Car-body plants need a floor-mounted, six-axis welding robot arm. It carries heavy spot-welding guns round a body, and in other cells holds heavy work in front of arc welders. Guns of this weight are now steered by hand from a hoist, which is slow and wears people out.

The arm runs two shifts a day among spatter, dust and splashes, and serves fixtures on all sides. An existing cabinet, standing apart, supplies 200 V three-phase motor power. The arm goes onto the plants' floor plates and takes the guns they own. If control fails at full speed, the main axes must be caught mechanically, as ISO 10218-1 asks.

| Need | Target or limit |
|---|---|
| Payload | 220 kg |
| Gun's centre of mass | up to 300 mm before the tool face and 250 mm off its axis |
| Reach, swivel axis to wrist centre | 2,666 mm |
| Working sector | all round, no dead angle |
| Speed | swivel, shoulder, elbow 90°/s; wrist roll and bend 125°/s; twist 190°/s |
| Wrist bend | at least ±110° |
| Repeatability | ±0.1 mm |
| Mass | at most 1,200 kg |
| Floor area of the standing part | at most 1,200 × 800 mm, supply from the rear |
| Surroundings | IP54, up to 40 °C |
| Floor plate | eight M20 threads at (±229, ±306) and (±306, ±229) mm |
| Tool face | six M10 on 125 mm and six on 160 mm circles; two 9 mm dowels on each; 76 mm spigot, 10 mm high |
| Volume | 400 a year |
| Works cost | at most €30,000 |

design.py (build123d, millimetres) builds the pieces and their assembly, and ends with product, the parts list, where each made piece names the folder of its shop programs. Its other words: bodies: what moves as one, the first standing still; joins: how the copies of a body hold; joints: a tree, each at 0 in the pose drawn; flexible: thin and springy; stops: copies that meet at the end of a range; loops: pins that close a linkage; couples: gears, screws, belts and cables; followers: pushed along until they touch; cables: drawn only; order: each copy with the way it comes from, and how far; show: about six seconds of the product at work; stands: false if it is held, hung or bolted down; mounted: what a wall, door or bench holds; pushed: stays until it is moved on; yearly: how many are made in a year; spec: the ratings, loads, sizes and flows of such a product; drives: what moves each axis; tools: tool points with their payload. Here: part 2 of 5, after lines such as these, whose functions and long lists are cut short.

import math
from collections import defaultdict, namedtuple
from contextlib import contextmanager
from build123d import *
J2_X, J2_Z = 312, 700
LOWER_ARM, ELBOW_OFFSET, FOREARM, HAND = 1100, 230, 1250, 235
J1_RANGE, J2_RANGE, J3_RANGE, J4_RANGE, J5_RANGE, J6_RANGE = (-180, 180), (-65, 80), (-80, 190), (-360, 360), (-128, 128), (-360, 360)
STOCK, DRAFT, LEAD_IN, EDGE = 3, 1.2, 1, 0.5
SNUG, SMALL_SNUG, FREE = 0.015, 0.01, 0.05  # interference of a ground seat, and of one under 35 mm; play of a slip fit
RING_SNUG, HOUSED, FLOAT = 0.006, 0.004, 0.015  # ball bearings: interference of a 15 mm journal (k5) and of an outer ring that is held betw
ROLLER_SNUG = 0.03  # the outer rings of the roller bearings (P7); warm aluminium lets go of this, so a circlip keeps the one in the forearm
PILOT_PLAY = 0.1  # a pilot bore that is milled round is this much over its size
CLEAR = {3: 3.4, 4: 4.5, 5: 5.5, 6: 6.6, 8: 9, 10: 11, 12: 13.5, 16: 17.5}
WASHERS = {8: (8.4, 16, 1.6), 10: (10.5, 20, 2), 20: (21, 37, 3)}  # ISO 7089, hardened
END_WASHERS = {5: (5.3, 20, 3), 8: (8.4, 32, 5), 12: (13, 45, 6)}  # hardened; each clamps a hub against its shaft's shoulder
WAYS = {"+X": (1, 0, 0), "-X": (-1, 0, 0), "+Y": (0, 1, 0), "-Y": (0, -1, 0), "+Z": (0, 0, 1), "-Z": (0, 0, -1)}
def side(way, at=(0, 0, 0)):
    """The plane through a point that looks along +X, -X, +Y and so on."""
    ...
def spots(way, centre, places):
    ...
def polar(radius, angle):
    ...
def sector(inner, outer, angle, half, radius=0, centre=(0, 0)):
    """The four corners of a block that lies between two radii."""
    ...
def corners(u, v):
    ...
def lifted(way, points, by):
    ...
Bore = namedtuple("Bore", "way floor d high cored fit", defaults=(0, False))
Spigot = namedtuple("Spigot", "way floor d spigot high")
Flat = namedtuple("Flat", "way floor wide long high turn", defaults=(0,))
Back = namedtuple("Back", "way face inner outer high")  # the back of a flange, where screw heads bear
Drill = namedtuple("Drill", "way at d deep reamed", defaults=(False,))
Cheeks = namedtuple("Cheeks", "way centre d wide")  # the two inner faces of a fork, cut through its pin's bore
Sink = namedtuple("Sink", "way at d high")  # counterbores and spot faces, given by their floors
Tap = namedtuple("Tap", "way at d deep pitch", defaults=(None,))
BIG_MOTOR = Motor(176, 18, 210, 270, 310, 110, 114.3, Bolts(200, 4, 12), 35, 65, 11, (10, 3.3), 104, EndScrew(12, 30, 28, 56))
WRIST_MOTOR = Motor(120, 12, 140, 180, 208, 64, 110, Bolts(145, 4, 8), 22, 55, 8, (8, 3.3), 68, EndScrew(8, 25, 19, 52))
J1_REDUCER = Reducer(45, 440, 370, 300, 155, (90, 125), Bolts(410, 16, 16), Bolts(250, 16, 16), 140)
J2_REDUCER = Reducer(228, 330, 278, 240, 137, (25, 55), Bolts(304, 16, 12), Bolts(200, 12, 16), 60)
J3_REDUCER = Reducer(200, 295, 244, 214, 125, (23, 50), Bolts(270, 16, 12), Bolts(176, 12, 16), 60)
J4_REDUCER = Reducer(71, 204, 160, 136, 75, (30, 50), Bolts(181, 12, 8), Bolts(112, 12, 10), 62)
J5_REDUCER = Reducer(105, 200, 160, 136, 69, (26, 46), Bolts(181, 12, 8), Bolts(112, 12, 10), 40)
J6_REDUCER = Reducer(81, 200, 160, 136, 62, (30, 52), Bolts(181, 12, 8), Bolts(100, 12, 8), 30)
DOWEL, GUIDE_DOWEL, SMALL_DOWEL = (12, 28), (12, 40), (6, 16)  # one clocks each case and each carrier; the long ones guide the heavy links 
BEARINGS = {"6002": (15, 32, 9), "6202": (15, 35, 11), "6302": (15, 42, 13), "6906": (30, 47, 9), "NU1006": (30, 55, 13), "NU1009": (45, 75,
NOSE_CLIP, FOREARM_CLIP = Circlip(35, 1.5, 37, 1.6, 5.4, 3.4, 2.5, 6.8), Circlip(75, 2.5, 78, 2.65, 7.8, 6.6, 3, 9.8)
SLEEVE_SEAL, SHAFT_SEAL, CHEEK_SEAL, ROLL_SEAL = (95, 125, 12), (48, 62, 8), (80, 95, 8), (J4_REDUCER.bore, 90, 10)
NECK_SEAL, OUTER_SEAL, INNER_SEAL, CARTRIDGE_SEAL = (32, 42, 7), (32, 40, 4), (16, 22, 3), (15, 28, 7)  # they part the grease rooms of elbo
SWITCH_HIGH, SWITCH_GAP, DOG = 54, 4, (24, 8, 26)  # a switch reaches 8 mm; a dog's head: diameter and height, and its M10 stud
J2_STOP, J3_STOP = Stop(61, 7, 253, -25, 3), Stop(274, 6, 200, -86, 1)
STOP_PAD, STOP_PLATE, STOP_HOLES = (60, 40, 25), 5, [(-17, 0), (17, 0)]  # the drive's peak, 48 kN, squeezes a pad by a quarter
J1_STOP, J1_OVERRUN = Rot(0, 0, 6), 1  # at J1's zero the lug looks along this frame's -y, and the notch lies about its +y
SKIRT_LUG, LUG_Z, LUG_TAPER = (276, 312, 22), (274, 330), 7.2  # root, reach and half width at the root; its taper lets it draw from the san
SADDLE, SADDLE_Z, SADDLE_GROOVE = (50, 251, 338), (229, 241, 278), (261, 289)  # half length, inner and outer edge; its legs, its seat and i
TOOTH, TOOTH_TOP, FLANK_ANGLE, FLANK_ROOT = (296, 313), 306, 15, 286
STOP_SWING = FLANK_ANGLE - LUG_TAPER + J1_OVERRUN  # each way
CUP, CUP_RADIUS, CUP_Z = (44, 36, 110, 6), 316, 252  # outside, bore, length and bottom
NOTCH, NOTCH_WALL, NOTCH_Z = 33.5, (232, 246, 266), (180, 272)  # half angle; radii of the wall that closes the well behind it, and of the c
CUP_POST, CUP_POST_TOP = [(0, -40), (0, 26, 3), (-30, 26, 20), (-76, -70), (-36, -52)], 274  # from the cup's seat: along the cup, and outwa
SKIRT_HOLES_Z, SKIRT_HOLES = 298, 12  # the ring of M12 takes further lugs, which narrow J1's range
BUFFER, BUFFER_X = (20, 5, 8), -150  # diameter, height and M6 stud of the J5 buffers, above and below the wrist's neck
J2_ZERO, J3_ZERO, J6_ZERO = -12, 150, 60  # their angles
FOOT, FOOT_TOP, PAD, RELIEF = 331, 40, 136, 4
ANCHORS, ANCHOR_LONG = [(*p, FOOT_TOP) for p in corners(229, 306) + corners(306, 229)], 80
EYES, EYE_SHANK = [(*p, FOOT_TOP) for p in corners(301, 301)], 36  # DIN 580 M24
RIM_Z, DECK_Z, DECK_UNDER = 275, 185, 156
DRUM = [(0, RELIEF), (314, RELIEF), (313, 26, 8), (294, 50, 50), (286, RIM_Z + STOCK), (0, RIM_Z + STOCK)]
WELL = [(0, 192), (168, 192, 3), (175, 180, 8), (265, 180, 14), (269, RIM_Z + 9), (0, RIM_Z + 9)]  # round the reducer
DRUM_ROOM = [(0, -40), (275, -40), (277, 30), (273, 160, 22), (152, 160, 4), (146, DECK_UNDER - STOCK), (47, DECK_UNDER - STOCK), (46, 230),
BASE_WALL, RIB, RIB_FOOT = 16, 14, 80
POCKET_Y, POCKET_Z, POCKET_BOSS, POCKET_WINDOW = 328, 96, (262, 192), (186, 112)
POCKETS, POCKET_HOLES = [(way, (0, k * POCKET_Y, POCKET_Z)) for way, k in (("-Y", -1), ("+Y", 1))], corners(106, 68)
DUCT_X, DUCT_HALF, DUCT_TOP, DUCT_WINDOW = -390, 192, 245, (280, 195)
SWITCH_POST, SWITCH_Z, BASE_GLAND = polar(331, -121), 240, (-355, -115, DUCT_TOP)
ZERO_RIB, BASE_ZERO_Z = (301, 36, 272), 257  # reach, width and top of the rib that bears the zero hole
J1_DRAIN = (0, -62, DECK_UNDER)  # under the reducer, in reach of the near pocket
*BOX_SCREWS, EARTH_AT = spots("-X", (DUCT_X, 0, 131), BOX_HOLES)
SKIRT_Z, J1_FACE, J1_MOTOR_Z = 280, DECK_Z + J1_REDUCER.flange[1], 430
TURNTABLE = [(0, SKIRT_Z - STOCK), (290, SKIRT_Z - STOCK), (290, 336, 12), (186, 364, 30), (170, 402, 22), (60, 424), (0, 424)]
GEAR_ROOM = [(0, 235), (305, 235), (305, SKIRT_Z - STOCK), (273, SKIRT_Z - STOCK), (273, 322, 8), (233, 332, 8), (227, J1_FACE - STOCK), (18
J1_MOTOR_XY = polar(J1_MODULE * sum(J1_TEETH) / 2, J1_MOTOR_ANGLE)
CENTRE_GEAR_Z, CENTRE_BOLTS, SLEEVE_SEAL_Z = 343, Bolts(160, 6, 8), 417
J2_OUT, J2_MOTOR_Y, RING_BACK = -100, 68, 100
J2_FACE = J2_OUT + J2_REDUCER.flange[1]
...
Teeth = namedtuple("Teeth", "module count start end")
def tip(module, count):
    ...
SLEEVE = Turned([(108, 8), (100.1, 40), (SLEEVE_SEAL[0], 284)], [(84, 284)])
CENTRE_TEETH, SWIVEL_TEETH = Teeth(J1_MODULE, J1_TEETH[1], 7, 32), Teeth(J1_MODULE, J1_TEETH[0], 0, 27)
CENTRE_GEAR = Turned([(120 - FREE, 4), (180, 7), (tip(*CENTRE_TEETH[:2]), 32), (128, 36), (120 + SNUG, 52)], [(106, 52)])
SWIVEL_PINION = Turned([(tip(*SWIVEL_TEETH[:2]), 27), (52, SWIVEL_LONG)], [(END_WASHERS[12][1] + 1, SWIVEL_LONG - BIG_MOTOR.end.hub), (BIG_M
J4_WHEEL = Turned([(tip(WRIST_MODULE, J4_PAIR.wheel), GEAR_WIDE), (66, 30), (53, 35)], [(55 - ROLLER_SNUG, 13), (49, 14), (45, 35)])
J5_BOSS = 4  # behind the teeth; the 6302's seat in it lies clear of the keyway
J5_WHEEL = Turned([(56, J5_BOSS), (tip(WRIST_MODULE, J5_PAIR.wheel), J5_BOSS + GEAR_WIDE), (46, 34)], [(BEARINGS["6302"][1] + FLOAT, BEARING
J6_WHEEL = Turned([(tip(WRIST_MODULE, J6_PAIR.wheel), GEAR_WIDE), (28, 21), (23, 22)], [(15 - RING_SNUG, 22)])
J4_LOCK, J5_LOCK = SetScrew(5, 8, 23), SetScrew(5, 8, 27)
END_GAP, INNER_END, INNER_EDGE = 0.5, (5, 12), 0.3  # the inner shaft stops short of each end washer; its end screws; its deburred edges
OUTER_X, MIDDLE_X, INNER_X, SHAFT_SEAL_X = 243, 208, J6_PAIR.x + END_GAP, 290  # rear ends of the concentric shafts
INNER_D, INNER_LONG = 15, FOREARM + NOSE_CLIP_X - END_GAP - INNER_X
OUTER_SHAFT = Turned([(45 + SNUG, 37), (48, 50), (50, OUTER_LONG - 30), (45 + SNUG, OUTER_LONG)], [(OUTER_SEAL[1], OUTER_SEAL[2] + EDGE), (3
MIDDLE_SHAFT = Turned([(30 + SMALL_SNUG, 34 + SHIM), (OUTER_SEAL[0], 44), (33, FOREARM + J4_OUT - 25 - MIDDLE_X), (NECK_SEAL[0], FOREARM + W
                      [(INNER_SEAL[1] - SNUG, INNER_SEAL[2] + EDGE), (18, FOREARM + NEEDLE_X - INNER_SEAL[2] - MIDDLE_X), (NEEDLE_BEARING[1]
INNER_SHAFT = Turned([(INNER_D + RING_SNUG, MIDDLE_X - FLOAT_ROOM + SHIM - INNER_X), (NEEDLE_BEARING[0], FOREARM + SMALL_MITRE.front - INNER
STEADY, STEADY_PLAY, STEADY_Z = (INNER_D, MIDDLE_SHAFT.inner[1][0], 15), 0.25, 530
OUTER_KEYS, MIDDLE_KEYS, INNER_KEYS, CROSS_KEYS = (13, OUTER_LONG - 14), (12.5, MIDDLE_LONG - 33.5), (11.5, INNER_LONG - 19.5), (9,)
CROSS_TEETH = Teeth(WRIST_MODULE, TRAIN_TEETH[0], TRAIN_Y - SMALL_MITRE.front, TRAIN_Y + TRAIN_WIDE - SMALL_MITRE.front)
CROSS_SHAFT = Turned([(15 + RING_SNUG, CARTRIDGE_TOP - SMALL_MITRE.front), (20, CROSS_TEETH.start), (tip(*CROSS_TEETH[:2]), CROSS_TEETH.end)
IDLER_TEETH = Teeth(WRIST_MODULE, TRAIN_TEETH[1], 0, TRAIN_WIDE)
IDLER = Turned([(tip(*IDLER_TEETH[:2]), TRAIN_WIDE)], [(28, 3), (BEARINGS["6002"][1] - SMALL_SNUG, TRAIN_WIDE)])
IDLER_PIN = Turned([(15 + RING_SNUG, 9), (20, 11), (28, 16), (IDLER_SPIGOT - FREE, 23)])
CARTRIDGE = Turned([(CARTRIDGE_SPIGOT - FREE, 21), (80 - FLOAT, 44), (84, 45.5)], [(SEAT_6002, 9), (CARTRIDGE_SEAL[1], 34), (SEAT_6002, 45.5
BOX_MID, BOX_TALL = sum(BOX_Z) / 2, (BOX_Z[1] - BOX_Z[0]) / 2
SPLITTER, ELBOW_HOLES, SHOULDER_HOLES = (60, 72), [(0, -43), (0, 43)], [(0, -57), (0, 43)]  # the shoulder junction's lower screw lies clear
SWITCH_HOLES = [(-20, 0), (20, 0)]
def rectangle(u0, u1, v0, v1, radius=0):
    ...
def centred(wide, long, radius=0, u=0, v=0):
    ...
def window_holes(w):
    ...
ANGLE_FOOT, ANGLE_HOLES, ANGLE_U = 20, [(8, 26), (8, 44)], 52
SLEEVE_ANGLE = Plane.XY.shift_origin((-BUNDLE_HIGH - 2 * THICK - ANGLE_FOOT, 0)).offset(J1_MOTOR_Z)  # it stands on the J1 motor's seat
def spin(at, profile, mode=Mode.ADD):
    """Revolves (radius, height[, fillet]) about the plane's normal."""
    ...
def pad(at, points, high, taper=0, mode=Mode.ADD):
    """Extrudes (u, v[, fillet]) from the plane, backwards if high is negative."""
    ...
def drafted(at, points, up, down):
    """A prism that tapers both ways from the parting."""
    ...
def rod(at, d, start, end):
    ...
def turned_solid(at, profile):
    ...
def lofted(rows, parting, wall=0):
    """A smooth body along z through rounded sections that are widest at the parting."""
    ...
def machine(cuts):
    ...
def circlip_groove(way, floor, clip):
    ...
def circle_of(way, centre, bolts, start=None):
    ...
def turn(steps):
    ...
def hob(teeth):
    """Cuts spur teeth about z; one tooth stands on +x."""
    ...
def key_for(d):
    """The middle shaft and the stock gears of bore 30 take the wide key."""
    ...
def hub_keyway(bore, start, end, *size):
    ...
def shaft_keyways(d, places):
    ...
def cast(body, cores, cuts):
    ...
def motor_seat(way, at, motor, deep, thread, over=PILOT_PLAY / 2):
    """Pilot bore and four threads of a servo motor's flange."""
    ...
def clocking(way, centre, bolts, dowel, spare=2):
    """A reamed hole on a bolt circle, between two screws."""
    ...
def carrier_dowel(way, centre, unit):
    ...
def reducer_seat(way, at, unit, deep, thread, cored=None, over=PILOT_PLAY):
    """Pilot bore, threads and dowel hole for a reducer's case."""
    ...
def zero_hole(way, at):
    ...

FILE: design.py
def about_y(angle, x=0, z=0):
    """The plane of an outline that is revolved about y, turned to that angle."""
    return Plane((x, 0, z), (polar(1, angle)[0], 0, polar(1, angle)[1]), (0, 1, 0))


def stop_faces(stop, span):
    """The radius on which each pad's face lies, by its angle, and the way round that it looks."""
    return [(stop.lug - stop.half - span[1] - stop.overrun, 1), (stop.lug + stop.half - span[0] + stop.overrun, -1)]


def behind(face, radius, back, x=0, z=0):
    """(x, z) so far behind a pad's face."""
    (u, v), (p, q) = polar(radius, face[0]), polar(back, face[0] - 90 * face[1])
    return x + u + p, z + v + q


def seat_back(stop):
    """How far a pad's cast seat lies behind its face at the parting."""
    return STOP_PAD[2] + stop.y * math.tan(math.radians(DRAFT))


def stop_seats(stop, span, *centre):
    """The pads' seats; they lean by their draft."""
    seats = []
    for angle, way in stop_faces(stop, span):
        (x, z), (u, v) = behind((angle, way), stop.radius, STOP_PAD[2], *centre), polar(1, angle + 90 * way)
        seats.append(Plane((x, stop.y, z), about_y(angle).x_dir, (u, -math.tan(math.radians(DRAFT)), v)))
    return seats


def threads_in(at, places, d, deep, z=0):
    return Tap(tuple(at.z_dir * (-1 if z else 1)), [tuple(at.from_local_coords((*p, z))) for p in places], d, deep)


def fork(at, mode):
    """Two bosses that stand into a cast slot."""
    add([rod(at, SLOT_BOSS, *sorted((k * (SLOT / 2 - STOCK), k * CAST_SLOT / 2))) for k in (-1, 1)], mode=mode)


def grease_port(way, at, deep):
    return [Tap(way, [at], 10, 11, 1), Drill(way, [at], 5, deep)]


def on_slope(at, start, end, share):
    """Outward direction and place on a revolved outline, that share of the way from one corner to the next."""
    (r0, z0), (r1, z1) = start[:2], end[:2]
    return tuple((at.x_dir * (z1 - z0) - at.z_dir * (r1 - r0)).normalized()), tuple(at.from_local_coords((r0 + share * (r1 - r0), 0, z0 + share * (z1 - z0))))


def arc_band(inner, outer, half):
    """A stretch of a ring, about +y."""
    inside, outside = ([polar(r, 90 - half), (0, r / math.cos(math.radians(half)), r), polar(r, 90 + half)] for r in (inner, outer))
    return outside + inside[::-1]


def flank(way, y, z=0):
    """A place on the tooth's flank on the +x or -x side, with x along its normal. The lug's flank lies flat on it."""
    root, _, half = SKIRT_LUG
    offset = half * math.cos(math.radians(LUG_TAPER)) + root * math.sin(math.radians(LUG_TAPER))
    x = (y * math.sin(math.radians(FLANK_ANGLE)) - offset) / math.cos(math.radians(FLANK_ANGLE))
    return Pos(way * x, y, z) * Rot(0, 0, 90 - way * (90 + FLANK_ANGLE))


def cup_place(way, z):
    """Where a cup's bottom lies, with x toward the saddle; the cup leans by the post's draft."""
    reach = CUP[2] + CUP[0] / 2 * math.tan(math.radians(DRAFT))
    return J1_STOP * Rot(0, 0, -way * STOP_SWING) * flank(way, CUP_RADIUS, z) * Pos(reach, 0) * Rot(0, 0, 180)


CUP_SEATS = [cup_place(way, CUP_Z) * Rot(0, 90 - DRAFT, 0) for way in (-1, 1)]


def cup_post(way):
    """A buttress down the drum, drawn as it is at the cup's height."""
    with BuildPart() as post:
        at, shape = Plane(cup_place(way, CUP_Z)), [(u, -way * v, *r) for u, v, *r in CUP_POST]
        pad(at, shape, CUP_POST_TOP - CUP_Z, DRAFT)
        pad(at, shape, RELIEF - CUP_Z, -DRAFT)
    return post.part


def base_body():
    reach, wide, top = ZERO_RIB
    with BuildPart() as body:
        spin(Plane.XY, DRUM)
        add([cup_post(way) for way in (-1, 1)])
        pad(Plane.XY.offset(RELIEF), rectangle(260, reach, -wide / 2, wide / 2, 9), top - RELIEF, DRAFT)
        for x, y in corners(1, 1):
            foot = [(x * u, y * v, r) for u, v, r in [(FOOT, FOOT, 30), (FOOT - PAD, FOOT, 22), (150, 235, 0), (235, 150, 0), (FOOT, FOOT - PAD, 22)]]
            pad(Plane.XY.offset(RELIEF), foot, FOOT_TOP + 2 - RELIEF, 3)
            pad(Plane.XY.offset(RELIEF), centred(PAD - 16, PAD - 16, 24, x * (FOOT - PAD / 2), y * (FOOT - PAD / 2)), -RELIEF - STOCK, 5)
        pad(Plane.XY.offset(RELIEF), centred(POCKET_BOSS[0], 2 * (POCKET_Y + 6), 10), POCKET_BOSS[1] - RELIEF, DRAFT)
        pad(Plane.XY.offset(RELIEF), rectangle(DUCT_X - 5.6, -180, -DUCT_HALF - 4, DUCT_HALF + 4, 6), DUCT_TOP - RELIEF, 1.05)
        pad(Plane(Pos(*SWITCH_POST, RELIEF) * Rot(0, 0, -31)), rectangle(-35, 35, -20, 63, 12), SWITCH_Z - RELIEF, DRAFT)
        spin(Plane.XY, WELL, Mode.SUBTRACT)
        (back, front, rim), (floor, crest) = NOTCH_WALL, NOTCH_Z
        pad(Plane(J1_STOP).offset(floor - 4), arc_band(back, rim + 14, NOTCH + 3.5), crest - floor + 4, DRAFT)
        pad(Plane(J1_STOP).offset(floor), arc_band(front, rim, NOTCH), RIM_Z + 9 - floor, -DRAFT, Mode.SUBTRACT)
        pad(Plane(J1_STOP).offset(SADDLE_Z[1]), arc_band(front + 10, rim + 28, NOTCH), RIM_Z + 9 - SADDLE_Z[1], -DRAFT, Mode.SUBTRACT)
    return body.part


def base_cores():
    with BuildPart() as duct:
        pad(side("-X", (-200, 0, BOX_MID)), centred(*DUCT_WINDOW, 20), 235)
        pad(side("-X", (-200, 0, BOX_MID - 5)), centred(2 * (DUCT_HALF - BASE_WALL), DUCT_WINDOW[1] + 12, 12), -200 - DUCT_X - 22)
        spin(Plane.XY, [(0, 150), (292, 150), (286, 300), (0, 300)], Mode.SUBTRACT)
        pad(side("-X", (DUCT_X, 0, 0)), rectangle(-DUCT_HALF - 20, DUCT_HALF + 20, -DUCT_TOP - 15, -RELIEF), 45)  # forms the face for the connector box
    with BuildPart() as core:
        spin(Plane.XY, DRUM_ROOM)
        for angle in range(45, 360, 90):
            pad(Plane(Rot(0, 0, angle)).offset(RIB_FOOT), rectangle(175, 300, -RIB / 2, RIB / 2), 120, mode=Mode.SUBTRACT)
        pad(side("+Y", (0, -POCKET_Y - 40, POCKET_Z)), centred(*POCKET_WINDOW, 16), 2 * (POCKET_Y + 40))
        for way, (x, y, z) in POCKETS:  # the room behind each window
            pad(side(way, (x, y, z - 4)).offset(-20), centred(POCKET_BOSS[0] - 2 * BASE_WALL - 4, POCKET_WINDOW[1] + 26, 12), -120)
        add(duct.part)
        pad(Plane(Pos(*SWITCH_POST, 40) * Rot(0, 0, -31)), rectangle(-16, 16, -2, 73, 8), 105)  # the switch's post is hollow
        pad(Plane(Pos(*SWITCH_POST, 40) * Rot(0, 0, -31)), rectangle(-16, 16, -2, 42, 8), SWITCH_Z - 68)
    return [core.part]


BASE_BOLTS = circle_of("-Z", (0, 0, DECK_UNDER), J1_REDUCER.out)
J1_SWITCH = Pos(*SWITCH_POST, SWITCH_Z) * Rot(0, 0, -31)
BASE_CUTS = [
    *[Flat("-Z", (x, y, 0), PAD, PAD, STOCK) for x, y in corners(FOOT - PAD / 2, FOOT - PAD / 2)],
    Bore("-Z", (0, 0, DECK_UNDER), 300, STOCK, 94), Bore("-Z", (0, 0, DECK_Z), 100, DECK_Z - DECK_UNDER, 92, True),
    Bore("+Z", (0, 0, RIM_Z), 590, STOCK, 530), Bore("+Z", (0, 0, DECK_Z + 4), 350, STOCK, 92), Bore("+Z", (0, 0, DECK_Z), J1_REDUCER.carrier + PILOT_PLAY, 4, 92, True),
    Sink("+Z", ANCHORS, WASHERS[20][1] + 3, 4), Sink("+Z", EYES, 52, 4), Drill("+Z", ANCHORS, 23, FOOT_TOP + 2), Tap("+Z", EYES, 24, FOOT_TOP + 6),
    Drill("-Z", BASE_BOLTS, CLEAR[16], DECK_Z - DECK_UNDER + 1),
    Tap("+Z", [tuple((J1_SWITCH * Pos(*p)).position) for p in SWITCH_HOLES], 5, 12), Tap("+Z", [BASE_GLAND], 16, 22, 1.5),
    *[Flat(way, at, POCKET_BOSS[0] + 20, POCKET_BOSS[1] + 20, 10) for way, at in POCKETS], *[Tap(way, spots(way, at, POCKET_HOLES), 6, 13) for way, at in POCKETS],
    Tap("-X", [*BOX_SCREWS, EARTH_AT], 6, 15),
    carrier_dowel("+Z", (0, 0, DECK_Z), J1_REDUCER), *grease_port("-Z", J1_DRAIN, DECK_Z - DECK_UNDER + 1),
    *[threads_in(Plane(seat), [(0, 0)], 8, 17) for seat in CUP_SEATS],
    zero_hole("+X", (ZERO_RIB[0] - (BASE_ZERO_Z - RELIEF) * math.tan(math.radians(DRAFT)), 0, BASE_ZERO_Z)),
]


def make_base():
    return cast(base_body(), base_cores(), BASE_CUTS)


def saddle_cuts():
    """The groove that straddles the rim, a step on each side of the tooth, and the two flanks, each cut from below and from above."""
    (half, inner, outer), (legs, seat, top), over, wide, long = SADDLE, SADDLE_Z, 12, 46, 70
    across = lambda way, y0, y1, z, high: Flat(way, (0, (y0 + y1) / 2, z), 2 * (half + over), y1 - y0, high)
    cuts = [across("-Z", *SADDLE_GROOVE, seat, seat - legs), across("+Z", inner - over, TOOTH[0], top, TOOTH_TOP - top), across("+Z", TOOTH[1], outer + over, top, TOOTH_TOP - top)]
    for way in (-1, 1):
        x, y, _ = (flank(way, FLANK_ROOT) * Pos(wide / 2, way * long / 2)).position
        cuts += [Flat("-Z", (x, y, CUP_Z + 1), wide, long, CUP_Z + 1 - legs, way * FLANK_ANGLE), Flat("+Z", (x, y, CUP_Z), wide, long, TOOTH_TOP - CUP_Z, -way * FLANK_ANGLE)]
    return cuts


def saddle_block():
    half, inner, outer = SADDLE
    with BuildPart() as block:
        pad(Plane.XY.offset(SADDLE_Z[0]), rectangle(-half, half, inner, outer), TOOTH_TOP - SADDLE_Z[0])
    return block.part


def make_trailing_stop():
    with BuildPart() as stop:
        add(saddle_block())
        machine(saddle_cuts())
    return stop.part


J2_AXIS = side("+Y", (J2_X, 0, J2_Z))
J2_SEATS = stop_seats(J2_STOP, J2_RANGE, J2_X, J2_Z)


def turning_body_body():
    x, y = J1_MOTOR_XY
    (lug_x, lug_z), (root, reach, half) = LUG_AT, SKIRT_LUG
    with BuildPart() as body:
        spin(Plane.XY, TURNTABLE)
        add(lofted(TOWER, 0))
        spin(J2_AXIS, RING)
        for face in stop_faces(J2_STOP, J2_RANGE):  # a buttress behind each stop pad
            shape = [(*behind(face, radius, seat_back(J2_STOP) + back, J2_X, J2_Z), r) for radius, back, r in BUTTRESS]
            add(drafted(Plane.XZ, shape, -J2_FACE, 16))
        spin(J2_AXIS, RING_RECESS, Mode.SUBTRACT)
        pad(Plane(J1_STOP * Plane.XZ.offset(root).location), rectangle(-half, half, *LUG_Z), reach - root, LUG_TAPER)
        pad(Plane.XZ, rectangle(x - 100, x + 100, 325, J1_MOTOR_Z + 7, 14), -y - 96, DRAFT)  # seat of the J1 motor
        pad(Plane.XZ, EAR, -EAR_Y + STOCK, DRAFT)  # carries the spring's clevis
        pad(Plane.XZ, LEDGE, 126, DRAFT)
        pad(Plane.XZ, [(lug_x - 86, lug_z - 34), (lug_x - 12, lug_z - 96), (lug_x + 58, lug_z - 8, LUG_R), (lug_x - 6, lug_z + 58, LUG_R)], -46, DRAFT)  # lifting lug
    return body.part


def turning_body_cores():
    x, z, d = TOWER_WINDOW
    with BuildPart() as gears:
        spin(Plane.XY, GEAR_ROOM)
        add(rod(side("+Z", (*J1_MOTOR_XY, 0)), BIG_MOTOR.pilot - 2 * STOCK, CENTRE_GEAR_Z, 475))
        pad(side("+Z", (*J1_MOTOR_XY, 352)), rectangle(-82, 82, -124, 80, 60), 40)  # hollows the motor's seat
    with BuildPart() as reducer:
        spin(J2_AXIS, [(0, -95), (J2_REDUCER.seat / 2 - STOCK, -95), (J2_REDUCER.seat / 2 - STOCK, 44, 6), (54, 44), (54, 115), (0, 115)])
    with BuildPart() as tower:
        add(lofted([(level, rear, front - setback, *rest) for (level, rear, front, *rest), setback in zip(TOWER, TOWER_SETBACKS)], 0, TOWER_WALL))
        spin(Plane.XY, [(0, 300), (320, 300), (320, 356), (190, 366), (172, 404), (60, 426), (0, 426)], Mode.SUBTRACT)
        add(rod(J2_AXIS, 2 * 205, -200, 200), mode=Mode.SUBTRACT)
        add(rod(side("+Y", (x, 0, z)), d, 40, 175))
    return [gears.part, reducer.part, tower.part]


CLEVIS_AT = (SPRING_FOOT[0], SPRING_Y, EAR_Z)
J1_NIPPLE, J2_NIPPLE = (J1_MOTOR_XY[0] - 40, 28, J1_MOTOR_Z), (J2_X + 116, J2_MOTOR_Y, J2_Z)
J1_VENT = on_slope(Plane(Rot(0, 0, 225)), *TURNTABLE[4:6], 0.35)
J1_DOG = (*SWITCH_POST, EAR[0][1] - SWITCH_POST[1] * math.tan(math.radians(DRAFT)))  # under the ear
DOWN, UP = WAYS["-Z"], WAYS["+Z"]
J2_CASE_SEAT, J2_MOTOR_SEAT = reducer_seat("-Y", (J2_X, J2_FACE, J2_Z), J2_REDUCER, 84, 24, over=0), motor_seat("+Y", (J2_X, J2_MOTOR_Y, J2_Z), BIG_MOTOR, 25, 28, over=0)
TURNING_BODY_CUTS = [
    Bore("-Z", (0, 0, SKIRT_Z), 2 * TURNTABLE[1][0] + 4, 7, 546), Flat("-Z", tuple((J1_STOP * Pos(0, 14 - SKIRT_LUG[1], SKIRT_Z)).position), 64, 40, 7),
    Bore("-Z", (0, 0, J1_FACE), 452, STOCK, 364), *reducer_seat("-Z", (0, 0, J1_FACE), J1_REDUCER, 33, 26),
    Bore("-Z", (0, 0, 395), BEARINGS["6824"][1] - SNUG, 14, 118, True), Bore("-Z", (0, 0, SLEEVE_SEAL_Z), SLEEVE_SEAL[1], SLEEVE_SEAL_Z - 395, 118, True),
    Flat("+Z", (J1_MOTOR_XY[0], J1_MOTOR_XY[1] - 18, J1_MOTOR_Z), 220, 256, 8), *motor_seat("+Z", (*J1_MOTOR_XY, J1_MOTOR_Z), BIG_MOTOR, 8, 22), *grease_port("+Z", J1_NIPPLE, 56),
    Flat("+Z", lifted("-X", [CLEVIS_AT], 14)[0], 212, 130, 10), Tap("+Z", spots("+Z", CLEVIS_AT, CLEVIS_HOLES), 12, 42),
    Bore("-Y", (J2_X, J2_FACE, J2_Z), 436, STOCK, 270), *J2_CASE_SEAT,
    Flat("-Y", (342, -66, LEDGE_Z + 12), 110, 24, 60), Flat("-Y", (-30, EAR_Y, 333), 110, 60, STOCK + 1), Tap("-Y", BRACKET_SCREWS, 8, 18),
    Flat("-Y", ((EAR[0][0] - 85) / 2 + 5, EAR_Y, 333), 250, 60, STOCK + 1), Drill("-Y", [(LUG_AT[0], 0, LUG_AT[1])], LUG_HOLE, 50),
    Tap("+Z", spots("+Z", J2_SWITCH_AT, SWITCH_HOLES), 5, 12), *[threads_in(seat, STOP_HOLES, 8, 14) for seat in J2_SEATS], threads_in(SLEEVE_ANGLE, ANGLE_HOLES, 6, 12),
    Bore("+Y", (J2_X, RING_BACK, J2_Z), 434, STOCK, 380), Bore("+Y", (J2_X, J2_MOTOR_Y, J2_Z), 316, STOCK, 106), *J2_MOTOR_SEAT,
    *grease_port("+Y", J2_NIPPLE, 28), Tap("+Y", GUARD_SCREWS, 8, 18),
    *grease_port(*J1_VENT, 24), Tap(DOWN, [J1_DOG], 10, 19), Drill(UP, spots("+Z", CLEVIS_AT, CLEVIS_DOWELS), DOWEL[0], DOWEL[1] / 2, True),
    *[Tap((*polar(1, a), 0), [(*polar(TURNTABLE[1][0], a), SKIRT_HOLES_Z)], 12, 22) for a in (360 * (k + 0.5) / SKIRT_HOLES for k in range(SKIRT_HOLES))],
    zero_hole("+X", (TURNTABLE[1][0], 0, SKIRT_HOLES_Z)), zero_hole(*on_slope(about_y(J2_ZERO, J2_X, J2_Z), *RING[1:3], 0.3)),
]


def make_turning_body():
    return cast(turning_body_body(), turning_body_cores(), TURNING_BODY_CUTS)


CLEVIS_PIN = (0, -PIN_LONG / 2, SPRING_FOOT[1] - EAR_Z)


def clevis_body():
    wide, long, thick = CLEVIS_FOOT
    with BuildPart() as body:
        pad(Plane.XY.offset(-STOCK), centred(wide + 4, long + 10, 12), thick + 2 * STOCK, DRAFT)
        pad(Plane.XZ.offset(-long), [(-CLEVIS_R - 4, 10), (CLEVIS_R + 4, 10), (CLEVIS_R, CLEVIS_PIN[2] + CLEVIS_R, CLEVIS_R - 1), (-CLEVIS_R, CLEVIS_PIN[2] + CLEVIS_R, CLEVIS_R - 1)], 2 * long)
        pad(Plane.XY.offset(-STOCK), centred(2 * wide, long + 10), 200, DRAFT, Mode.INTERSECT)
    return body.part


def clevis_cores():
    with BuildPart() as slot:
        pad(Plane.YZ.offset(-90), rectangle(-CAST_SLOT / 2, CAST_SLOT / 2, 44, 200, 8), 180)
        fork(side("-Y", (0, 0, CLEVIS_PIN[2])), Mode.SUBTRACT)
        add(rod(side("-Y", (0, 0, CLEVIS_PIN[2])), PIN_D - 2 * STOCK, -75, 75))
    return [slot.part]


CLEVIS_SCREWS = spots("+Z", (0, 0, CLEVIS_FOOT[2]), CLEVIS_HOLES)
CLEVIS_CUTS = [
    Flat("-Z", (0, 0, 0), CLEVIS_FOOT[0] + 24, CLEVIS_FOOT[1] + 30, STOCK + 3), Drill("-Z", lifted("-Z", CLEVIS_SCREWS, CLEVIS_FOOT[2]), CLEAR[12], CLEVIS_FOOT[2] + 4), Sink("+Z", CLEVIS_SCREWS, 22, 5),
    Bore("-Y", CLEVIS_PIN, 80, 5, 34), Bore("-Y", lifted("+Y", [CLEVIS_PIN], PIN_LONG + 4)[0], PIN_D, PIN_LONG + 4, 34, True), Tap("-Y", circle_of("-Y", CLEVIS_PIN, PIN_BOLTS, 90), 6, 14),
    Drill(DOWN, spots("+Z", (0, 0, 0), CLEVIS_DOWELS), DOWEL[0], DOWEL[1] / 2 + 2, True), Cheeks("-Y", (0, 0, CLEVIS_PIN[2]), SLOT_BOSS + 3, SLOT),
]


def make_spring_clevis():
    return cast(clevis_body(), clevis_cores(), CLEVIS_CUTS)


HUB_AXIS, TOP_AXIS, NOSE_AXIS = side("+Y"), side("+Y", (0, 0, LOWER_ARM)), side("+Y", (SPRING_NOSE[0], 0, SPRING_NOSE[1]))
ARM_PADS = [(w.x, w.z, w.wide + 2 * WINDOW_LAP + 6, w.long + 2 * WINDOW_LAP + 6, w.wide / 2 + WINDOW_LAP) for w in WINDOWS] + [(x, z, 102, 54, 10) for x, z, _ in ARM_BRACKETS]


def eye_slot():
    """The room in the nose for the eye of the gas spring's rod."""
    x, z = SPRING_NOSE
    with BuildPart() as slot:
        pad(Plane.XZ.offset(-SPRING_Y - CAST_SLOT / 2), [(x - 125, z - 115), (x + 52, z - 115), (x + 52, z + 56, 50), (x - 125, z + 100)], CAST_SLOT)
        fork(NOSE_AXIS.offset(SPRING_Y), Mode.SUBTRACT)
    return slot.part


def arch_fillet():
    """Rounds the corner that the arch cuts into the beam's rear wall."""
    (r, x, top), floor, lap = ARCH_FILLET, HUB_Y + 2, ARM_WALL / 2
    with BuildPart() as web:
        pad(Plane.YZ.offset(x), [(floor + lap, top - r), (floor + lap, top + lap), (floor - r, top + lap), (floor - r, top), (floor, top, r), (floor, top - r)], ARCH[0][0] - x)
        add(lofted(BEAM, ARM_PARTING), mode=Mode.INTERSECT)
    return web.part


# The two stop lugs: what they are, the z of their axis, and y in the beam's wall under them.
STOP_LUGS = [(J2_STOP, 0, -60), (J3_STOP, LOWER_ARM, -138)]


def lower_arm_body():
    with BuildPart() as body:
        add(lofted(BEAM, ARM_PARTING))
        pad(Plane.XZ.offset(-HUB_Y - 2), ARCH, 150, mode=Mode.SUBTRACT)  # the gas spring swings under this arch
        add(arch_fillet())
        spin(HUB_AXIS, HUB)
        spin(HUB_AXIS, HUB_DISH, Mode.SUBTRACT)
        spin(HUB_AXIS, HUB_CUP, Mode.SUBTRACT)
        spin(NOSE_AXIS, NOSE)
        spin(TOP_AXIS, TOP_HUB)
        spin(TOP_AXIS, TOP_CUP, Mode.SUBTRACT)
        spin(TOP_AXIS, TOP_DISH, Mode.SUBTRACT)
        for x, z, wide, long, r in ARM_PADS:
            pad(Plane.XZ.offset(280), centred(wide + 4, long + 4, r + 2, x, z), -PAD_Y - 280 + 2, 6)
        for stop, z, y in STOP_LUGS:
            half = STOP_PAD[0] / 2 - 1
            pad(Plane.XZ.offset(-y), sector(stop.radius - half, stop.radius + half, stop.lug, stop.half, 4, (0, z)), y - stop.y - STOP_PAD[1] / 2 + 1, DRAFT)
        add(eye_slot(), mode=Mode.SUBTRACT)
    return body.part


def lower_arm_cores():
    window_x, window_z, window_d = ARCH_WINDOW
    with BuildPart() as core:
        add(lofted(BEAM, ARM_PARTING, ARM_WALL))
        add(rod(NOSE_AXIS, 2 * NOSE_R - 6, -400, -164), mode=Mode.SUBTRACT)
        pad(Plane.XZ.offset(-HUB_Y - 2 - ARM_WALL), ARCH_LINING, 150, mode=Mode.SUBTRACT)
        add(rod(side("+Y", (window_x, HUB_Y, window_z)), window_d, 0, 2 * ARM_WALL))
        pad(Plane.YZ.offset(-200), [(-400, -50), (0, -50), (0, 36), (-156, 36), (-156, 123), (-400, 123)], 520, mode=Mode.SUBTRACT)
        for stop, z, y in STOP_LUGS:  # the wall is thicker from each lug to its hub
            pad(Plane.XZ.offset(-y - 20), sector(stop.radius - 80, stop.radius + 50, stop.lug, 2 * stop.half, 12, (0, z)), 44, mode=Mode.SUBTRACT)
        add([rod(HUB_AXIS, 2 * HUB_R - 16, -400, 0), rod(TOP_AXIS, 328, -400, 0)], mode=Mode.SUBTRACT)
        for w in WINDOWS:
            pad(Plane.XZ.offset(250), centred(w.wide, w.long, w.wide / 2 - 1, w.x, w.z), 90)
    return [core.part]


ARM_PIN = (SPRING_NOSE[0], PIN_Y, SPRING_NOSE[1])

HUB_BOLTS, TOP_BOLTS = circle_of("-Y", (0, HUB_SEAT, 0), J2_REDUCER.out), circle_of("-Y", (0, TOP_SEAT, LOWER_ARM), J3_REDUCER.out)
HUB_PLUG, TOP_PLUG = (0, -148, 0), (0, -220, LOWER_ARM)
SWITCH_ANGLE = math.degrees(math.atan2(LEDGE_Z + SWITCH_HIGH - J2_Z, J2_SWITCH_AT[0] - J2_X))
J2_DOGS = [on_slope(about_y(a), HUB[2], HUB[1], (J2_SWITCH_AT[1] - HUB_Y) / (HUB[1][1] - HUB_Y))
           for a in (SWITCH_ANGLE + J2_RANGE[0] - DOG_OVERRUN, SWITCH_ANGLE + J2_RANGE[1] + DOG_OVERRUN)]  # on the hub's rim
ARM_EYE = on_slope(about_y(90, 0, LOWER_ARM), TOP_HUB[3], TOP_HUB[2], 0.88)  # a thread for a lifting eye, by which the arm hangs upright
LOWER_ARM_CUTS = [
    Bore("+Y", (0, J2_OUT + 4, 0), 276, STOCK, 130), Bore("+Y", (0, J2_OUT, 0), J2_REDUCER.carrier + PILOT_PLAY, 4, 130, True),
    Bore("+Y", (0, J3_OUT + 4, LOWER_ARM), 250, STOCK, 110), Bore("+Y", (0, J3_OUT, LOWER_ARM), J3_REDUCER.carrier + PILOT_PLAY, 4, 110, True),
    Sink("-Y", HUB_BOLTS, 28, STOCK + 1), Drill("-Y", HUB_BOLTS, CLEAR[16], J2_OUT - HUB_SEAT + 1), Sink("-Y", TOP_BOLTS, 28, STOCK + 1), Drill("-Y", TOP_BOLTS, CLEAR[16], J3_OUT - TOP_SEAT + 1),
    *grease_port("-Y", HUB_PLUG, 42), *grease_port("-Y", TOP_PLUG, 43), *[Tap(way, [at], 10, 21) for way, at in J2_DOGS],
    Bore("-Y", ARM_PIN, 2 * NOSE_R - 20, 7), Bore("-Y", lifted("+Y", [ARM_PIN], PIN_LONG + 2)[0], PIN_D, PIN_LONG + 2, 0, True), Tap("-Y", circle_of("-Y", ARM_PIN, PIN_BOLTS, 90), 6, 14),
    Cheeks("-Y", (SPRING_NOSE[0], SPRING_Y, SPRING_NOSE[1]), SLOT_BOSS + 3, SLOT), Tap(ARM_EYE[0], [ARM_EYE[1]], 12, 22),
    carrier_dowel("+Y", (0, J2_OUT, 0), J2_REDUCER), carrier_dowel("+Y", (0, J3_OUT, LOWER_ARM), J3_REDUCER),
    zero_hole(*on_slope(about_y(J2_ZERO), HUB[2], HUB[1], 0.88)), zero_hole(*on_slope(about_y(J3_ZERO, 0, LOWER_ARM), TOP_HUB[2], TOP_HUB[1], 0.7)),
    *[Flat("-Y", (x, PAD_Y, z), wide + 14, long + 14, 2) for x, z, wide, long, _ in ARM_PADS],
    *[Tap("-Y", spots("-Y", (w.x, PAD_Y, w.z), window_holes(w)), 6, 12) for w in WINDOWS],
    *[Tap("-Y", spots("-Y", (x, PAD_Y, z), [(v, u) for u, v in BRACKET_FOOT]), 8, 16) for x, z, _ in ARM_BRACKETS],
]


def make_lower_arm():
    return cast(lower_arm_body(), lower_arm_cores(), LOWER_ARM_CUTS)


def motor_place(pair):
    """(y, z) of a wrist motor's axis from the forearm's."""
    return polar(WRIST_MODULE * (pair.pinion + pair.wheel) / 2, pair.angle)


FORE_AXIS = side("+X", (0, 0, ELBOW_OFFSET))
WRIST_MOTORS = [(MOTOR_X, y, ELBOW_OFFSET + z) for y, z in map(motor_place, PAIRS)]
J3_SEATS = stop_seats(J3_STOP, J3_RANGE)


def elbow_body():
    (upper, lower), back, (x, wide, top) = stop_faces(J3_STOP, J3_RANGE), seat_back(J3_STOP), ELBOW_BOSS
    with BuildPart() as case:
        pad(FORE_AXIS.offset(MOTOR_X - 10), GEAR_CASE, CASE_FRONT + 30 - MOTOR_X)
        add(drafted(Plane.XZ, rectangle(MOTOR_X - 6, CASE_FRONT + 12, 60, 380, 0), 200, 200), mode=Mode.INTERSECT)
    with BuildPart() as body:
        add(case.part)
        spin(side("+Y"), ELBOW_BARREL)
        neck = [behind(upper, 120, back), behind(upper, NECK_FRONT - 4, back), *NECK_SADDLE, (NECK_FRONT, NECK_TOP), behind(lower, NECK_FRONT, back), behind(lower, 120, back)]
        pad(Plane.XZ, neck, -CASE_SIDE - 4, DRAFT)  # its two flanks are the seats of the stop pads
        roots = [behind(face, ELBOW_BARREL[1][0], back) for face in (upper, lower)]
        fillet([body.edges().sort_by_distance((u, CASE_SIDE / 2, v))[0] for u, v in roots], NECK_BLEND)
        add(drafted(Plane.XZ, rectangle(x - wide / 2, x + wide / 2, top - 30, top, 6), wide / 2, wide / 2))
        spin(FORE_AXIS, [(0, CASE_FRONT - 9), (120, CASE_FRONT - 9, 0), (120, FOREARM_X + STOCK), (0, FOREARM_X + STOCK)])
        box = rectangle(MOTOR_X - 6, JUNCTION_X + 5, JUNCTION_Z[0] - 3, JUNCTION_Z[1] + 12, 5)
        add(drafted(Plane.XZ, box, -JUNCTION_Y[0], JUNCTION_Y[1]))
        pad(Plane.XZ, rectangle(100, MOTOR_X + 10, JUNCTION_Z[0] - 3, 60), -JUNCTION_Y[0], DRAFT)
    return body.part


def elbow_cores():
    wide, tall, deep = JUNCTION_ROOM
    with BuildPart() as reducer:
        spin(side("+Y"), [(0, -170), (J3_REDUCER.seat / 2 - STOCK, -170), (J3_REDUCER.seat / 2 - STOCK, -22, 14), (54, -22), (54, 45), (0, 45)])
    with BuildPart() as gears:
        spin(FORE_AXIS, [(0, MOTOR_X + 8), (10, MOTOR_X + 8), (16, MOTOR_X + 14), (97, MOTOR_X + 14, 5), (97, CASE_FRONT), (92, CASE_FRONT), (92, FOREARM_X + STOCK), (130, FOREARM_X + STOCK), (130, FOREARM_X + 40), (0, FOREARM_X + 40)])
        for _, y, z in WRIST_MOTORS:
            spin(side("+X", (0, y, z)), [(0, MOTOR_X - 45), (52, MOTOR_X - 45), (52, MOTOR_X + 14), (56, MOTOR_X + 14), (56, CASE_FRONT, 2), (0, CASE_FRONT)])
        for y, z, d in CASE_RELIEFS:
            spin(side("+X", (0, y, z)), [(0, MOTOR_X + 26), (d / 2, MOTOR_X + 26, 5), (d / 2, CASE_FRONT - 15, 5), (0, CASE_FRONT - 15)])
    with BuildPart() as junction:
        pad(side("+X", JUNCTION_CENTRE).offset(-deep), centred(wide, tall, 16), deep + 45)
    with BuildPart() as neck:
        pad(Plane.XZ.offset(18), NECK_POCKET, -J3_STOP.y - STOP_PAD[1] / 2 - 18)
        add(rod(side("+Y"), 2 * ELBOW_BARREL[2][0] + 2, -100, 0), mode=Mode.SUBTRACT)
    return [reducer.part, gears.part.fuse(neck.part), junction.part]


FOREARM_SCREWS = circle_of("+X", (FOREARM_X, 0, ELBOW_OFFSET), FOREARM_BOLTS)
BOX_GLAND = (212, 108, JUNCTION_Z[0])
ELBOW_NIPPLE, ELBOW_DRAIN, J3_NIPPLE = (212, CASE_SIDE, 318), (182, CASE_SIDE, 172), (-110, J3_MOTOR_Y, 0)
J3_CASE_SEAT, J3_MOTOR_SEAT = reducer_seat("-Y", (0, J3_FACE, 0), J3_REDUCER, 78, 26, over=0), motor_seat("+Y", (0, J3_MOTOR_Y, 0), BIG_MOTOR, 26, 30, over=0)
ELBOW_CUTS = [
    Bore("-Y", (0, J3_FACE, 0), 322, STOCK, 236), *J3_CASE_SEAT,
    Flat("-Y", (194, CASE_SIDE, 256), 104, 202, 14), Tap("-Y", spots("-Y", ELBOW_JUNCTION, ELBOW_HOLES), 6, 12), *grease_port("-Y", ELBOW_NIPPLE, 26), *grease_port("-Y", ELBOW_DRAIN, 38),
    Bore("+Y", (0, J3_MOTOR_Y, 0), 252, STOCK, 106), *J3_MOTOR_SEAT, *grease_port("+Y", J3_NIPPLE, 30),
    Bore("+X", (FOREARM_X, 0, ELBOW_OFFSET), 250, 7, 182), Bore("+X", (CASE_FRONT - 1, 0, ELBOW_OFFSET), FOREARM_PILOT + PILOT_PLAY, FOREARM_X - CASE_FRONT + 1, 184, True), Tap("+X", FOREARM_SCREWS, 10, 20),
    Flat("+X", (JUNCTION_X, 66, JUNCTION_CENTRE[2] - 7), 290, 168, 12), Tap("+X", spots("+X", JUNCTION_CENTRE, JUNCTION_HOLES), 6, 14),
    *[Flat("-X", at, 142, 142, 7) for at in WRIST_MOTORS], *[cut for at in WRIST_MOTORS for cut in motor_seat("-X", at, WRIST_MOTOR, 15, 18)],
    Sink("-Z", [BOX_GLAND], 26, 4), Tap("-Z", [BOX_GLAND], 16, 25, 1.5), Tap("+Z", [(ELBOW_BOSS[0], 0, ELBOW_BOSS[2])], 12, 22),
    *[threads_in(seat, STOP_HOLES, 8, 14) for seat in J3_SEATS], clocking("+X", (FOREARM_X, 0, ELBOW_OFFSET), FOREARM_BOLTS, SMALL_DOWEL, 0),
    zero_hole(*on_slope(about_y(J3_ZERO), *ELBOW_BARREL[1:3], 0.15)),
]


def make_elbow_housing():
    return cast(elbow_body(), elbow_cores(), ELBOW_CUTS)


ALONG_X = side("+X")


def forearm_body():
    with BuildPart() as body:
        spin(ALONG_X, TUBE)
        add(drafted(Plane.XY, rectangle(FOREARM_X - 13, J4_FACE + 5, -140, 140), 130, 130), mode=Mode.INTERSECT)
        for x in GUIDE_PADS:
            pad(Plane.XY.offset(52), centred(36, 76, 15, x), GUIDE_TOP - 52, 5)
    return body.part


def forearm_cores():
    with BuildPart() as core:
        spin(ALONG_X, TUBE_ROOM)
    return [core.part]


COLLAR_SCREWS = circle_of("-X", (J4_FACE - COLLAR, 0, 0), J4_REDUCER.case)
COLLAR_R, BEARING_FLOOR = J4_REDUCER.d / 2, OUTER_X + OUTER_SHAFT.outer[0][1]
FOREARM_CLIP_X = BEARING_FLOOR - BEARINGS["NU1009"][2]
J4_NIPPLE = (ROLL_SEAL_X + ROLL_SEAL[2] + 3.5, COLLAR_R, 0)
FOREARM_CUTS = [
    Bore("-X", (FOREARM_X - 8, 0, 0), 250, 7, 54), Spigot("-X", (FOREARM_X, 0, 0), 256, FOREARM_PILOT - FREE, 8), Back("-X", (FOREARM_X + FOREARM_FLANGE, 0, 0), 194, 256, 6),
    Bore("-X", (BEARING_FLOOR, 0, 0), BEARINGS["NU1009"][1] - ROLLER_SNUG, BEARING_FLOOR - FOREARM_X + 8, 54, True), Bore("-X", (SHAFT_SEAL_X, 0, 0), SHAFT_SEAL[1], SHAFT_SEAL_X - BEARING_FLOOR, 54, True),
    circlip_groove("-X", (FOREARM_CLIP_X, 0, 0), FOREARM_CLIP), Drill("-X", circle_of("-X", (FOREARM_X, 0, 0), FOREARM_BOLTS), CLEAR[10], FOREARM_FLANGE + 1),
    Bore("+X", (J4_FACE, 0, 0), 214, 7, 126), Bore("+X", (J4_FACE - 27, 0, 0), J4_REDUCER.seat, 27, 126, True), Back("+X", (J4_FACE - COLLAR, 0, 0), 164, 220, 6),
    Bore("+X", (ROLL_SEAL_X + ROLL_SEAL[2], 0, 0), 140, 7, 84), Bore("+X", (ROLL_SEAL_X, 0, 0), ROLL_SEAL[1], ROLL_SEAL[2], 84, True), *grease_port("+Y", J4_NIPPLE, 34),
    Drill("+X", lifted("+X", COLLAR_SCREWS, COLLAR), CLEAR[8], COLLAR + 1),
    clocking("-X", (FOREARM_X, 0, 0), FOREARM_BOLTS, SMALL_DOWEL), clocking("+X", (J4_FACE, 0, 0), J4_REDUCER.case, SMALL_DOWEL), zero_hole("+Z", (J4_FACE - 14, 0, COLLAR_R)),
    *[Tap("+Z", spots("+Z", (x, 0, GUIDE_TOP), GUIDE_HOLES), 8, 11) for x in GUIDE_PADS],
]


def make_forearm():
    return cast(forearm_body(), forearm_cores(), FOREARM_CUTS)


def wrist_body_body():
    with BuildPart() as body:
        spin(ALONG_X, WRIST_NECK)
        spin(side("+Y"), WRIST_BARREL)
        fillet(body.edges(Select.NEW), WRIST_BLEND)
        add(drafted(Plane.XY, rectangle(WRIST_SKIRT - 4.5, 100, -120, 120), 110, 110), mode=Mode.INTERSECT)
        for y0, y1 in ((-130, J5_OUT - 4), (CARTRIDGE_Y + 4, 130)):
            pad(Plane.XY.offset(-80), rectangle(-90, 90, y0, y1), 160, mode=Mode.SUBTRACT)
    return body.part


def wrist_body_cores():
    with BuildPart() as core:
        spin(ALONG_X, NECK_ROOM)
        spin(side("+Y"), CROSS_ROOM)
        add([rod(side("+Y"), 160, -105, J5_OUT - 4), rod(side("+Y"), 130, CARTRIDGE_Y + 4, 95)])
    return [core.part]


J4_DRAIN = (WAYS["+Y"], (-130, WRIST_NECK[3][0], 0))
J5_BUFFERS = [(way, (BUFFER_X, 0, k * WRIST_NECK[3][0])) for way, k in (("+Z", 1), ("-Z", -1))]
NOSE_BORES = [Bore("+X", (NOSE_FACE, 0, 0), 80, WRIST_BARREL[1][0] - NOSE_FACE, 46), Bore("+X", (30, 0, 0), CARTRIDGE_SPIGOT, NOSE_FACE - 30, 46, True),
              Bore("+X", (WRIST_BEARING_X, 0, 0), BEARINGS["6906"][1] - SNUG, 13, 36, True), Bore("+X", (NECK_SEAL_X, 0, 0), NECK_SEAL[1], WRIST_BEARING_X - NECK_SEAL_X, 36, True)]
WRIST_BODY_CUTS = [
    Bore("-X", (WRIST_SKIRT, 0, 0), 206, 7, 156), Bore("-X", (J4_OUT - 4, 0, 0), 166, J4_OUT - 4 - WRIST_SKIRT, 90), Bore("-X", (J4_OUT, 0, 0), J4_REDUCER.carrier + PILOT_PLAY / 2, 4, 90, True),
    Tap("-X", circle_of("-X", (J4_OUT, 0, 0), J4_REDUCER.out), 10, 15), *grease_port(*J4_DRAIN, 17),
    *NOSE_BORES, Tap("+X", circle_of("+X", (NOSE_FACE, 0, 0), NOSE_BOLTS), NOSE_BOLTS.d, 9),
    Bore("-Y", (0, J5_OUT, 0), 150, 4, 82), Bore("-Y", (0, -10, 0), 88, -10 - J5_OUT, 82, True), Tap("-Y", circle_of("-Y", (0, J5_OUT, 0), J5_REDUCER.out), 10, 15),
    Bore("+Y", (0, CARTRIDGE_Y, 0), 126, 4, 46), Bore("+Y", (0, 30, 0), CARTRIDGE_SPIGOT, CARTRIDGE_Y - 30, 46, True), Tap("+Y", circle_of("+Y", (0, CARTRIDGE_Y, 0), CARTRIDGE_BOLTS), 6, 12),
    carrier_dowel("-X", (J4_OUT, 0, 0), J4_REDUCER), carrier_dowel("-Y", (0, J5_OUT, 0), J5_REDUCER), *[Tap(way, [at], 6, BUFFER[2] + 1) for way, at in J5_BUFFERS],
    zero_hole("+Z", (J4_OUT + 6, 0, WRIST_NECK[1][0])), zero_hole("+Z", (0, J5_OUT + 12, WRIST_BARREL[1][0])),
]


def make_wrist_body():
    return cast(wrist_body_body(), wrist_body_cores(), WRIST_BODY_CUTS)


def cheek_outline(circles):
    """Two circles and their tangents."""
    (x0, r0), (x1, r1) = circles
    slope = math.tan(math.asin((r0 - r1) / (x1 - x0)))
    height = lambda x: r0 * math.hypot(1, slope) - slope * (x - x0)
    return [(x0 - r0, height(x0 - r0), r0), (x0 - r0, -height(x0 - r0), r0), (x1 + r1, -height(x1 + r1), r1), (x1 + r1, height(x1 + r1), r1)]


def cheek(circles, y0, y1):
    with BuildPart() as side_wall:
        pad(Plane.XZ.offset(5 - y0), cheek_outline(circles), y0 - y1 - 10)
        add(drafted(Plane.XY, rectangle(-130, 190, y0, y1), 130, 130), mode=Mode.INTERSECT)
    return side_wall.part


def tilting_body():
    with BuildPart() as body:
        add(cheek(NEAR_CHEEK, -130, J5_OUT - 3))
        fillet(body.edges().filter_by_position(Axis.Y, J5_FACE, 0).filter_by(Axis.X, reverse=True), CHEEK_ROUND)
        spin(ALONG_X, HEAD_CONE)
        fillet(body.edges(Select.NEW), CHEEK_BLEND)
        add(drafted(Plane.XY, rectangle(-130, 190, J5_FACE - 5, 130), 130, 130), mode=Mode.INTERSECT)
        spin(ALONG_X, HEAD_CONE)  # the head stands proud of the cheek's outer face
        spin(side("+Y", (CROSS_X, 0, 0)), [(0, 0), (35, 0), (35, 30), (46, 44), (46, 70), (0, 70)])
        add(cheek(CHEEK, CHEEK_INNER, CHEEK_Y + 4))
        add(drafted(Plane.XY, rectangle(-130, J6_FACE + 4.5, -130, 130), 130, 130), mode=Mode.INTERSECT)
    return body.part


def tilting_cores():
    with BuildPart() as head:
        spin(ALONG_X, HEAD_ROOM)
        pad(side("+Y", (0, HEAD_FLAT, 0)), rectangle(CROSS_X, J6_FACE - J6_SEAT_DEEP + STOCK, -J6_REDUCER.seat / 2, J6_REDUCER.seat / 2), CHEEK_Y - HEAD_FLAT, mode=Mode.SUBTRACT)
        add(rod(side("+Y", (CROSS_X, 0, 0)), CARTRIDGE_SPIGOT - 2 * STOCK, 0, 135))
    with BuildPart() as bend:
        spin(side("+Y"), [(0, -130), (77, -130), (77, -55), (44, -55), (44, 135), (0, 135)])
    return [head.part, bend.part]


COVER_SCREWS = spots("+Y", (0, CHEEK_Y, 0), COVER_HOLES)
J6_NIPPLE = on_slope(Plane((0, 0, 0), (0, *polar(1, -55)), (1, 0, 0)), *HEAD_CONE[2:4], 0.4)
TILTING_CUTS = [
    Bore("+X", (J6_FACE, 0, 0), 224, 7, 130), *reducer_seat("+X", (J6_FACE, 0, 0), J6_REDUCER, J6_SEAT_DEEP, 20, 2 * HEAD_FLAT - 2),
    Bore("-Y", (0, J5_FACE, 0), 232, 6, 154), *reducer_seat("-Y", (0, J5_FACE, 0), J5_REDUCER, 25, 27),
    Flat("+Y", (CROSS_X / 2 - 5, CHEEK_Y, 0), 262, 156, 5), Bore("+Y", (0, CHEEK_BEARING_Y, 0), BEARINGS["6816"][1] - HOUSED, CHEEK_Y - CHEEK_BEARING_Y, 88, True),
    Bore("+Y", (0, CHEEK_BEARING_Y - CHEEK_SEAL[2], 0), CHEEK_SEAL[1], CHEEK_SEAL[2], 88, True),
    Bore("+Y", (IDLER_X, CARTRIDGE_TOP, 0), 72, CHEEK_Y - CARTRIDGE_TOP), Bore("+Y", (CROSS_X, CARTRIDGE_Y, 0), CARTRIDGE.outer[-1][0] + 1, CHEEK_Y - CARTRIDGE_Y, 46),
    Bore("+Y", (CROSS_X, 8, 0), CARTRIDGE_SPIGOT, CARTRIDGE_Y - 8, 46, True), Tap("+Y", circle_of("+Y", (CROSS_X, CARTRIDGE_Y, 0), CARTRIDGE_BOLTS), 6, 12), Tap("+Y", COVER_SCREWS, 5, 14),
    *grease_port(*J6_NIPPLE, 32), Drill(WAYS["+Y"], spots("+Y", (0, CHEEK_Y, 0), COVER_DOWELS), SMALL_DOWEL[0], SMALL_DOWEL[1] / 2, True),
    zero_hole("+Z", (0, (J5_FACE + J5_OUT) / 2, BEND_R)), zero_hole((0, *polar(1, J6_ZERO)), (J6_FACE - 9, *polar(HEAD_CONE[-2][0], J6_ZERO))),
]


def make_tilting_housing():
    return cast(tilting_body(), tilting_cores(), TILTING_CUTS)


def bend_cover_body():
    with BuildPart() as body:
        spin(Plane.XY, BEND_COVER)
    return body.part


def bend_cover_cores():
    return [turned_solid(Plane.XY, BEND_CUP)]


BEND_SCREWS, BEND_DRAIN = circle_of("+Z", (0, 0, 10), J5_REDUCER.case), (0, 0, BEND_COVER[-1][1])
BEND_COVER_CUTS = [
    Bore("-Z", (0, 0, -18), 230, 7, 194), Bore("-Z", (0, 0, 0), 203, 18, 150), Bore("-Z", (0, 0, 24), J5_REDUCER.seat, 24, 144, True),
    Drill("-Z", lifted("-Z", BEND_SCREWS, 10), CLEAR[8], 22), Sink("+Z", BEND_SCREWS, WASHERS[8][1] + 0.5, 20), Tap("+Z", [BEND_DRAIN], 10, 14, 1),
]


def make_bend_cover():
    return cast(bend_cover_body(), bend_cover_cores(), BEND_COVER_CUTS)


# ================================================================ turned and hobbed pieces
def shaft_like(steps, teeth=None, hub=None, keys=(), cuts=()):
    """A turned blank, then its teeth, the keyway through its bore, the keyways in its seats and its holes."""
    with BuildPart() as piece:
        turn(steps)
        if teeth:
            hob(teeth)
        if hub:
            hub_keyway(hub[0], 0, steps.outer[-1][1], *hub[1:])
        shaft_keyways(steps.outer[0][0], keys)
        machine(cuts)
    return piece.part


def set_screw_hole(steps, lock):
    """A thread through one wall of a hub or tube, on its -x side."""
    outside, bore = next(d for d, z in steps.outer if z > lock.z), steps.inner[-1][0]
    return Tap("-X", [(-outside / 2, 0, lock.z)], lock.d, (outside - bore) / 2 + 2.5)


def spur_gear(steps, teeth, hub, lock=None):
    return shaft_like(steps, teeth, hub, cuts=[set_screw_hole(steps, lock)] if lock else [])


def make_cable_sleeve():
    return shaft_like(SLEEVE)


CENTRE_SCREWS = circle_of("+Z", (0, 0, CENTRE_TEETH.end - 9), CENTRE_BOLTS)
CENTRE_CUTS = [Sink("+Z", CENTRE_SCREWS, 15, 9), Drill("+Z", CENTRE_SCREWS, CLEAR[8], 20)]


def make_centre_gear():
    return shaft_like(CENTRE_GEAR, CENTRE_TEETH, cuts=CENTRE_CUTS)


SWIVEL_GEAR = (SWIVEL_PINION, SWIVEL_TEETH, (BIG_MOTOR.shaft, *BIG_MOTOR.key))


def make_swivel_pinion():
    return spur_gear(*SWIVEL_GEAR)


def pinion(pair):
    """Blank, teeth and keyway of a wrist motor's pinion. Its hub reaches from the motor's shoulder to the end washer, which lies in a recess where the teeth stand further out."""
    start, seat = pair.x - MOTOR_X - WRIST_MOTOR.shoulder, WRIST_MOTOR.end.hub
    teeth = Teeth(WRIST_MODULE, pair.pinion, start, start + GEAR_WIDE)
    outer, inner = [(pair.hub, start), (tip(WRIST_MODULE, pair.pinion), teeth.end)], [(WRIST_MOTOR.shaft + SMALL_SNUG, seat)]
    if teeth.end < seat:
        outer.append((pair.hub, seat))
    if teeth.end > seat:
        inner.append((END_WASHERS[8][1] + 2, teeth.end))
    return Turned(outer, inner), teeth, (WRIST_MOTOR.shaft, *WRIST_MOTOR.key)


def wheel(pair, steps, lock=None, start=0):
    bore = round(steps.inner[-1][0])
    return steps, Teeth(WRIST_MODULE, pair.wheel, start, start + GEAR_WIDE), (bore, key_for(bore).wide, key_for(bore).hub), lock


def make_roll_pinion():
    return spur_gear(*pinion(J4_PAIR))


def make_bend_pinion():
    return spur_gear(*pinion(J5_PAIR))


def make_twist_pinion():
    return spur_gear(*pinion(J6_PAIR))


def make_roll_wheel():
    return spur_gear(*wheel(J4_PAIR, J4_WHEEL, J4_LOCK))


def make_bend_wheel():
    return spur_gear(*wheel(J5_PAIR, J5_WHEEL, J5_LOCK, J5_BOSS))


def make_twist_wheel():
    return spur_gear(*wheel(J6_PAIR, J6_WHEEL))


def make_outer_shaft():
    return shaft_like(OUTER_SHAFT, keys=OUTER_KEYS)


def make_middle_shaft():
    return shaft_like(MIDDLE_SHAFT, keys=MIDDLE_KEYS)


INNER_CUTS = [Tap(way, [(0, 0, z)], INNER_END[0], 10) for way, z in (("-Z", 0), ("+Z", INNER_LONG))]


def make_inner_shaft():
    """Shafting with a journal ground on each end, up to a square shoulder, a groove for the steady bush and a thread in each end."""
    (journal, rear), (bar, front), _ = INNER_SHAFT.outer
    with BuildPart() as shaft:
        Cylinder(journal / 2, INNER_LONG, align=(Align.CENTER, Align.CENTER, Align.MIN))
        chamfer(shaft.edges().filter_by(GeomType.CIRCLE), INNER_EDGE)
        with Locations((0, 0, rear)):
            Cylinder(bar / 2, front - rear, align=(Align.CENTER, Align.CENTER, Align.MIN))
        spin(Plane.XY, rectangle(journal / 2, bar, STEADY_Z, STEADY_Z + STEADY[2]), Mode.SUBTRACT)
        shaft_keyways(journal, INNER_KEYS)
        machine(INNER_CUTS)
    return shaft.part


def make_cross_shaft():
    return shaft_like(CROSS_SHAFT, CROSS_TEETH, keys=CROSS_KEYS)


def make_idler():
    return shaft_like(IDLER, IDLER_TEETH)


IDLER_PIN_CUTS = [Tap("+Z", [(0, 0, IDLER_PIN.outer[-1][1])], 8, 15)]


def make_idler_pin():
    return shaft_like(IDLER_PIN, cuts=IDLER_PIN_CUTS)


CARTRIDGE_SCREWS = circle_of("+Z", (0, 0, CARTRIDGE.outer[0][1] + 15), CARTRIDGE_BOLTS)
CARTRIDGE_CUTS = [Sink("+Z", CARTRIDGE_SCREWS, 11, 9.5), Drill("+Z", CARTRIDGE_SCREWS, CLEAR[6], 16)]


def make_bearing_cartridge():
    return shaft_like(CARTRIDGE, cuts=CARTRIDGE_CUTS)
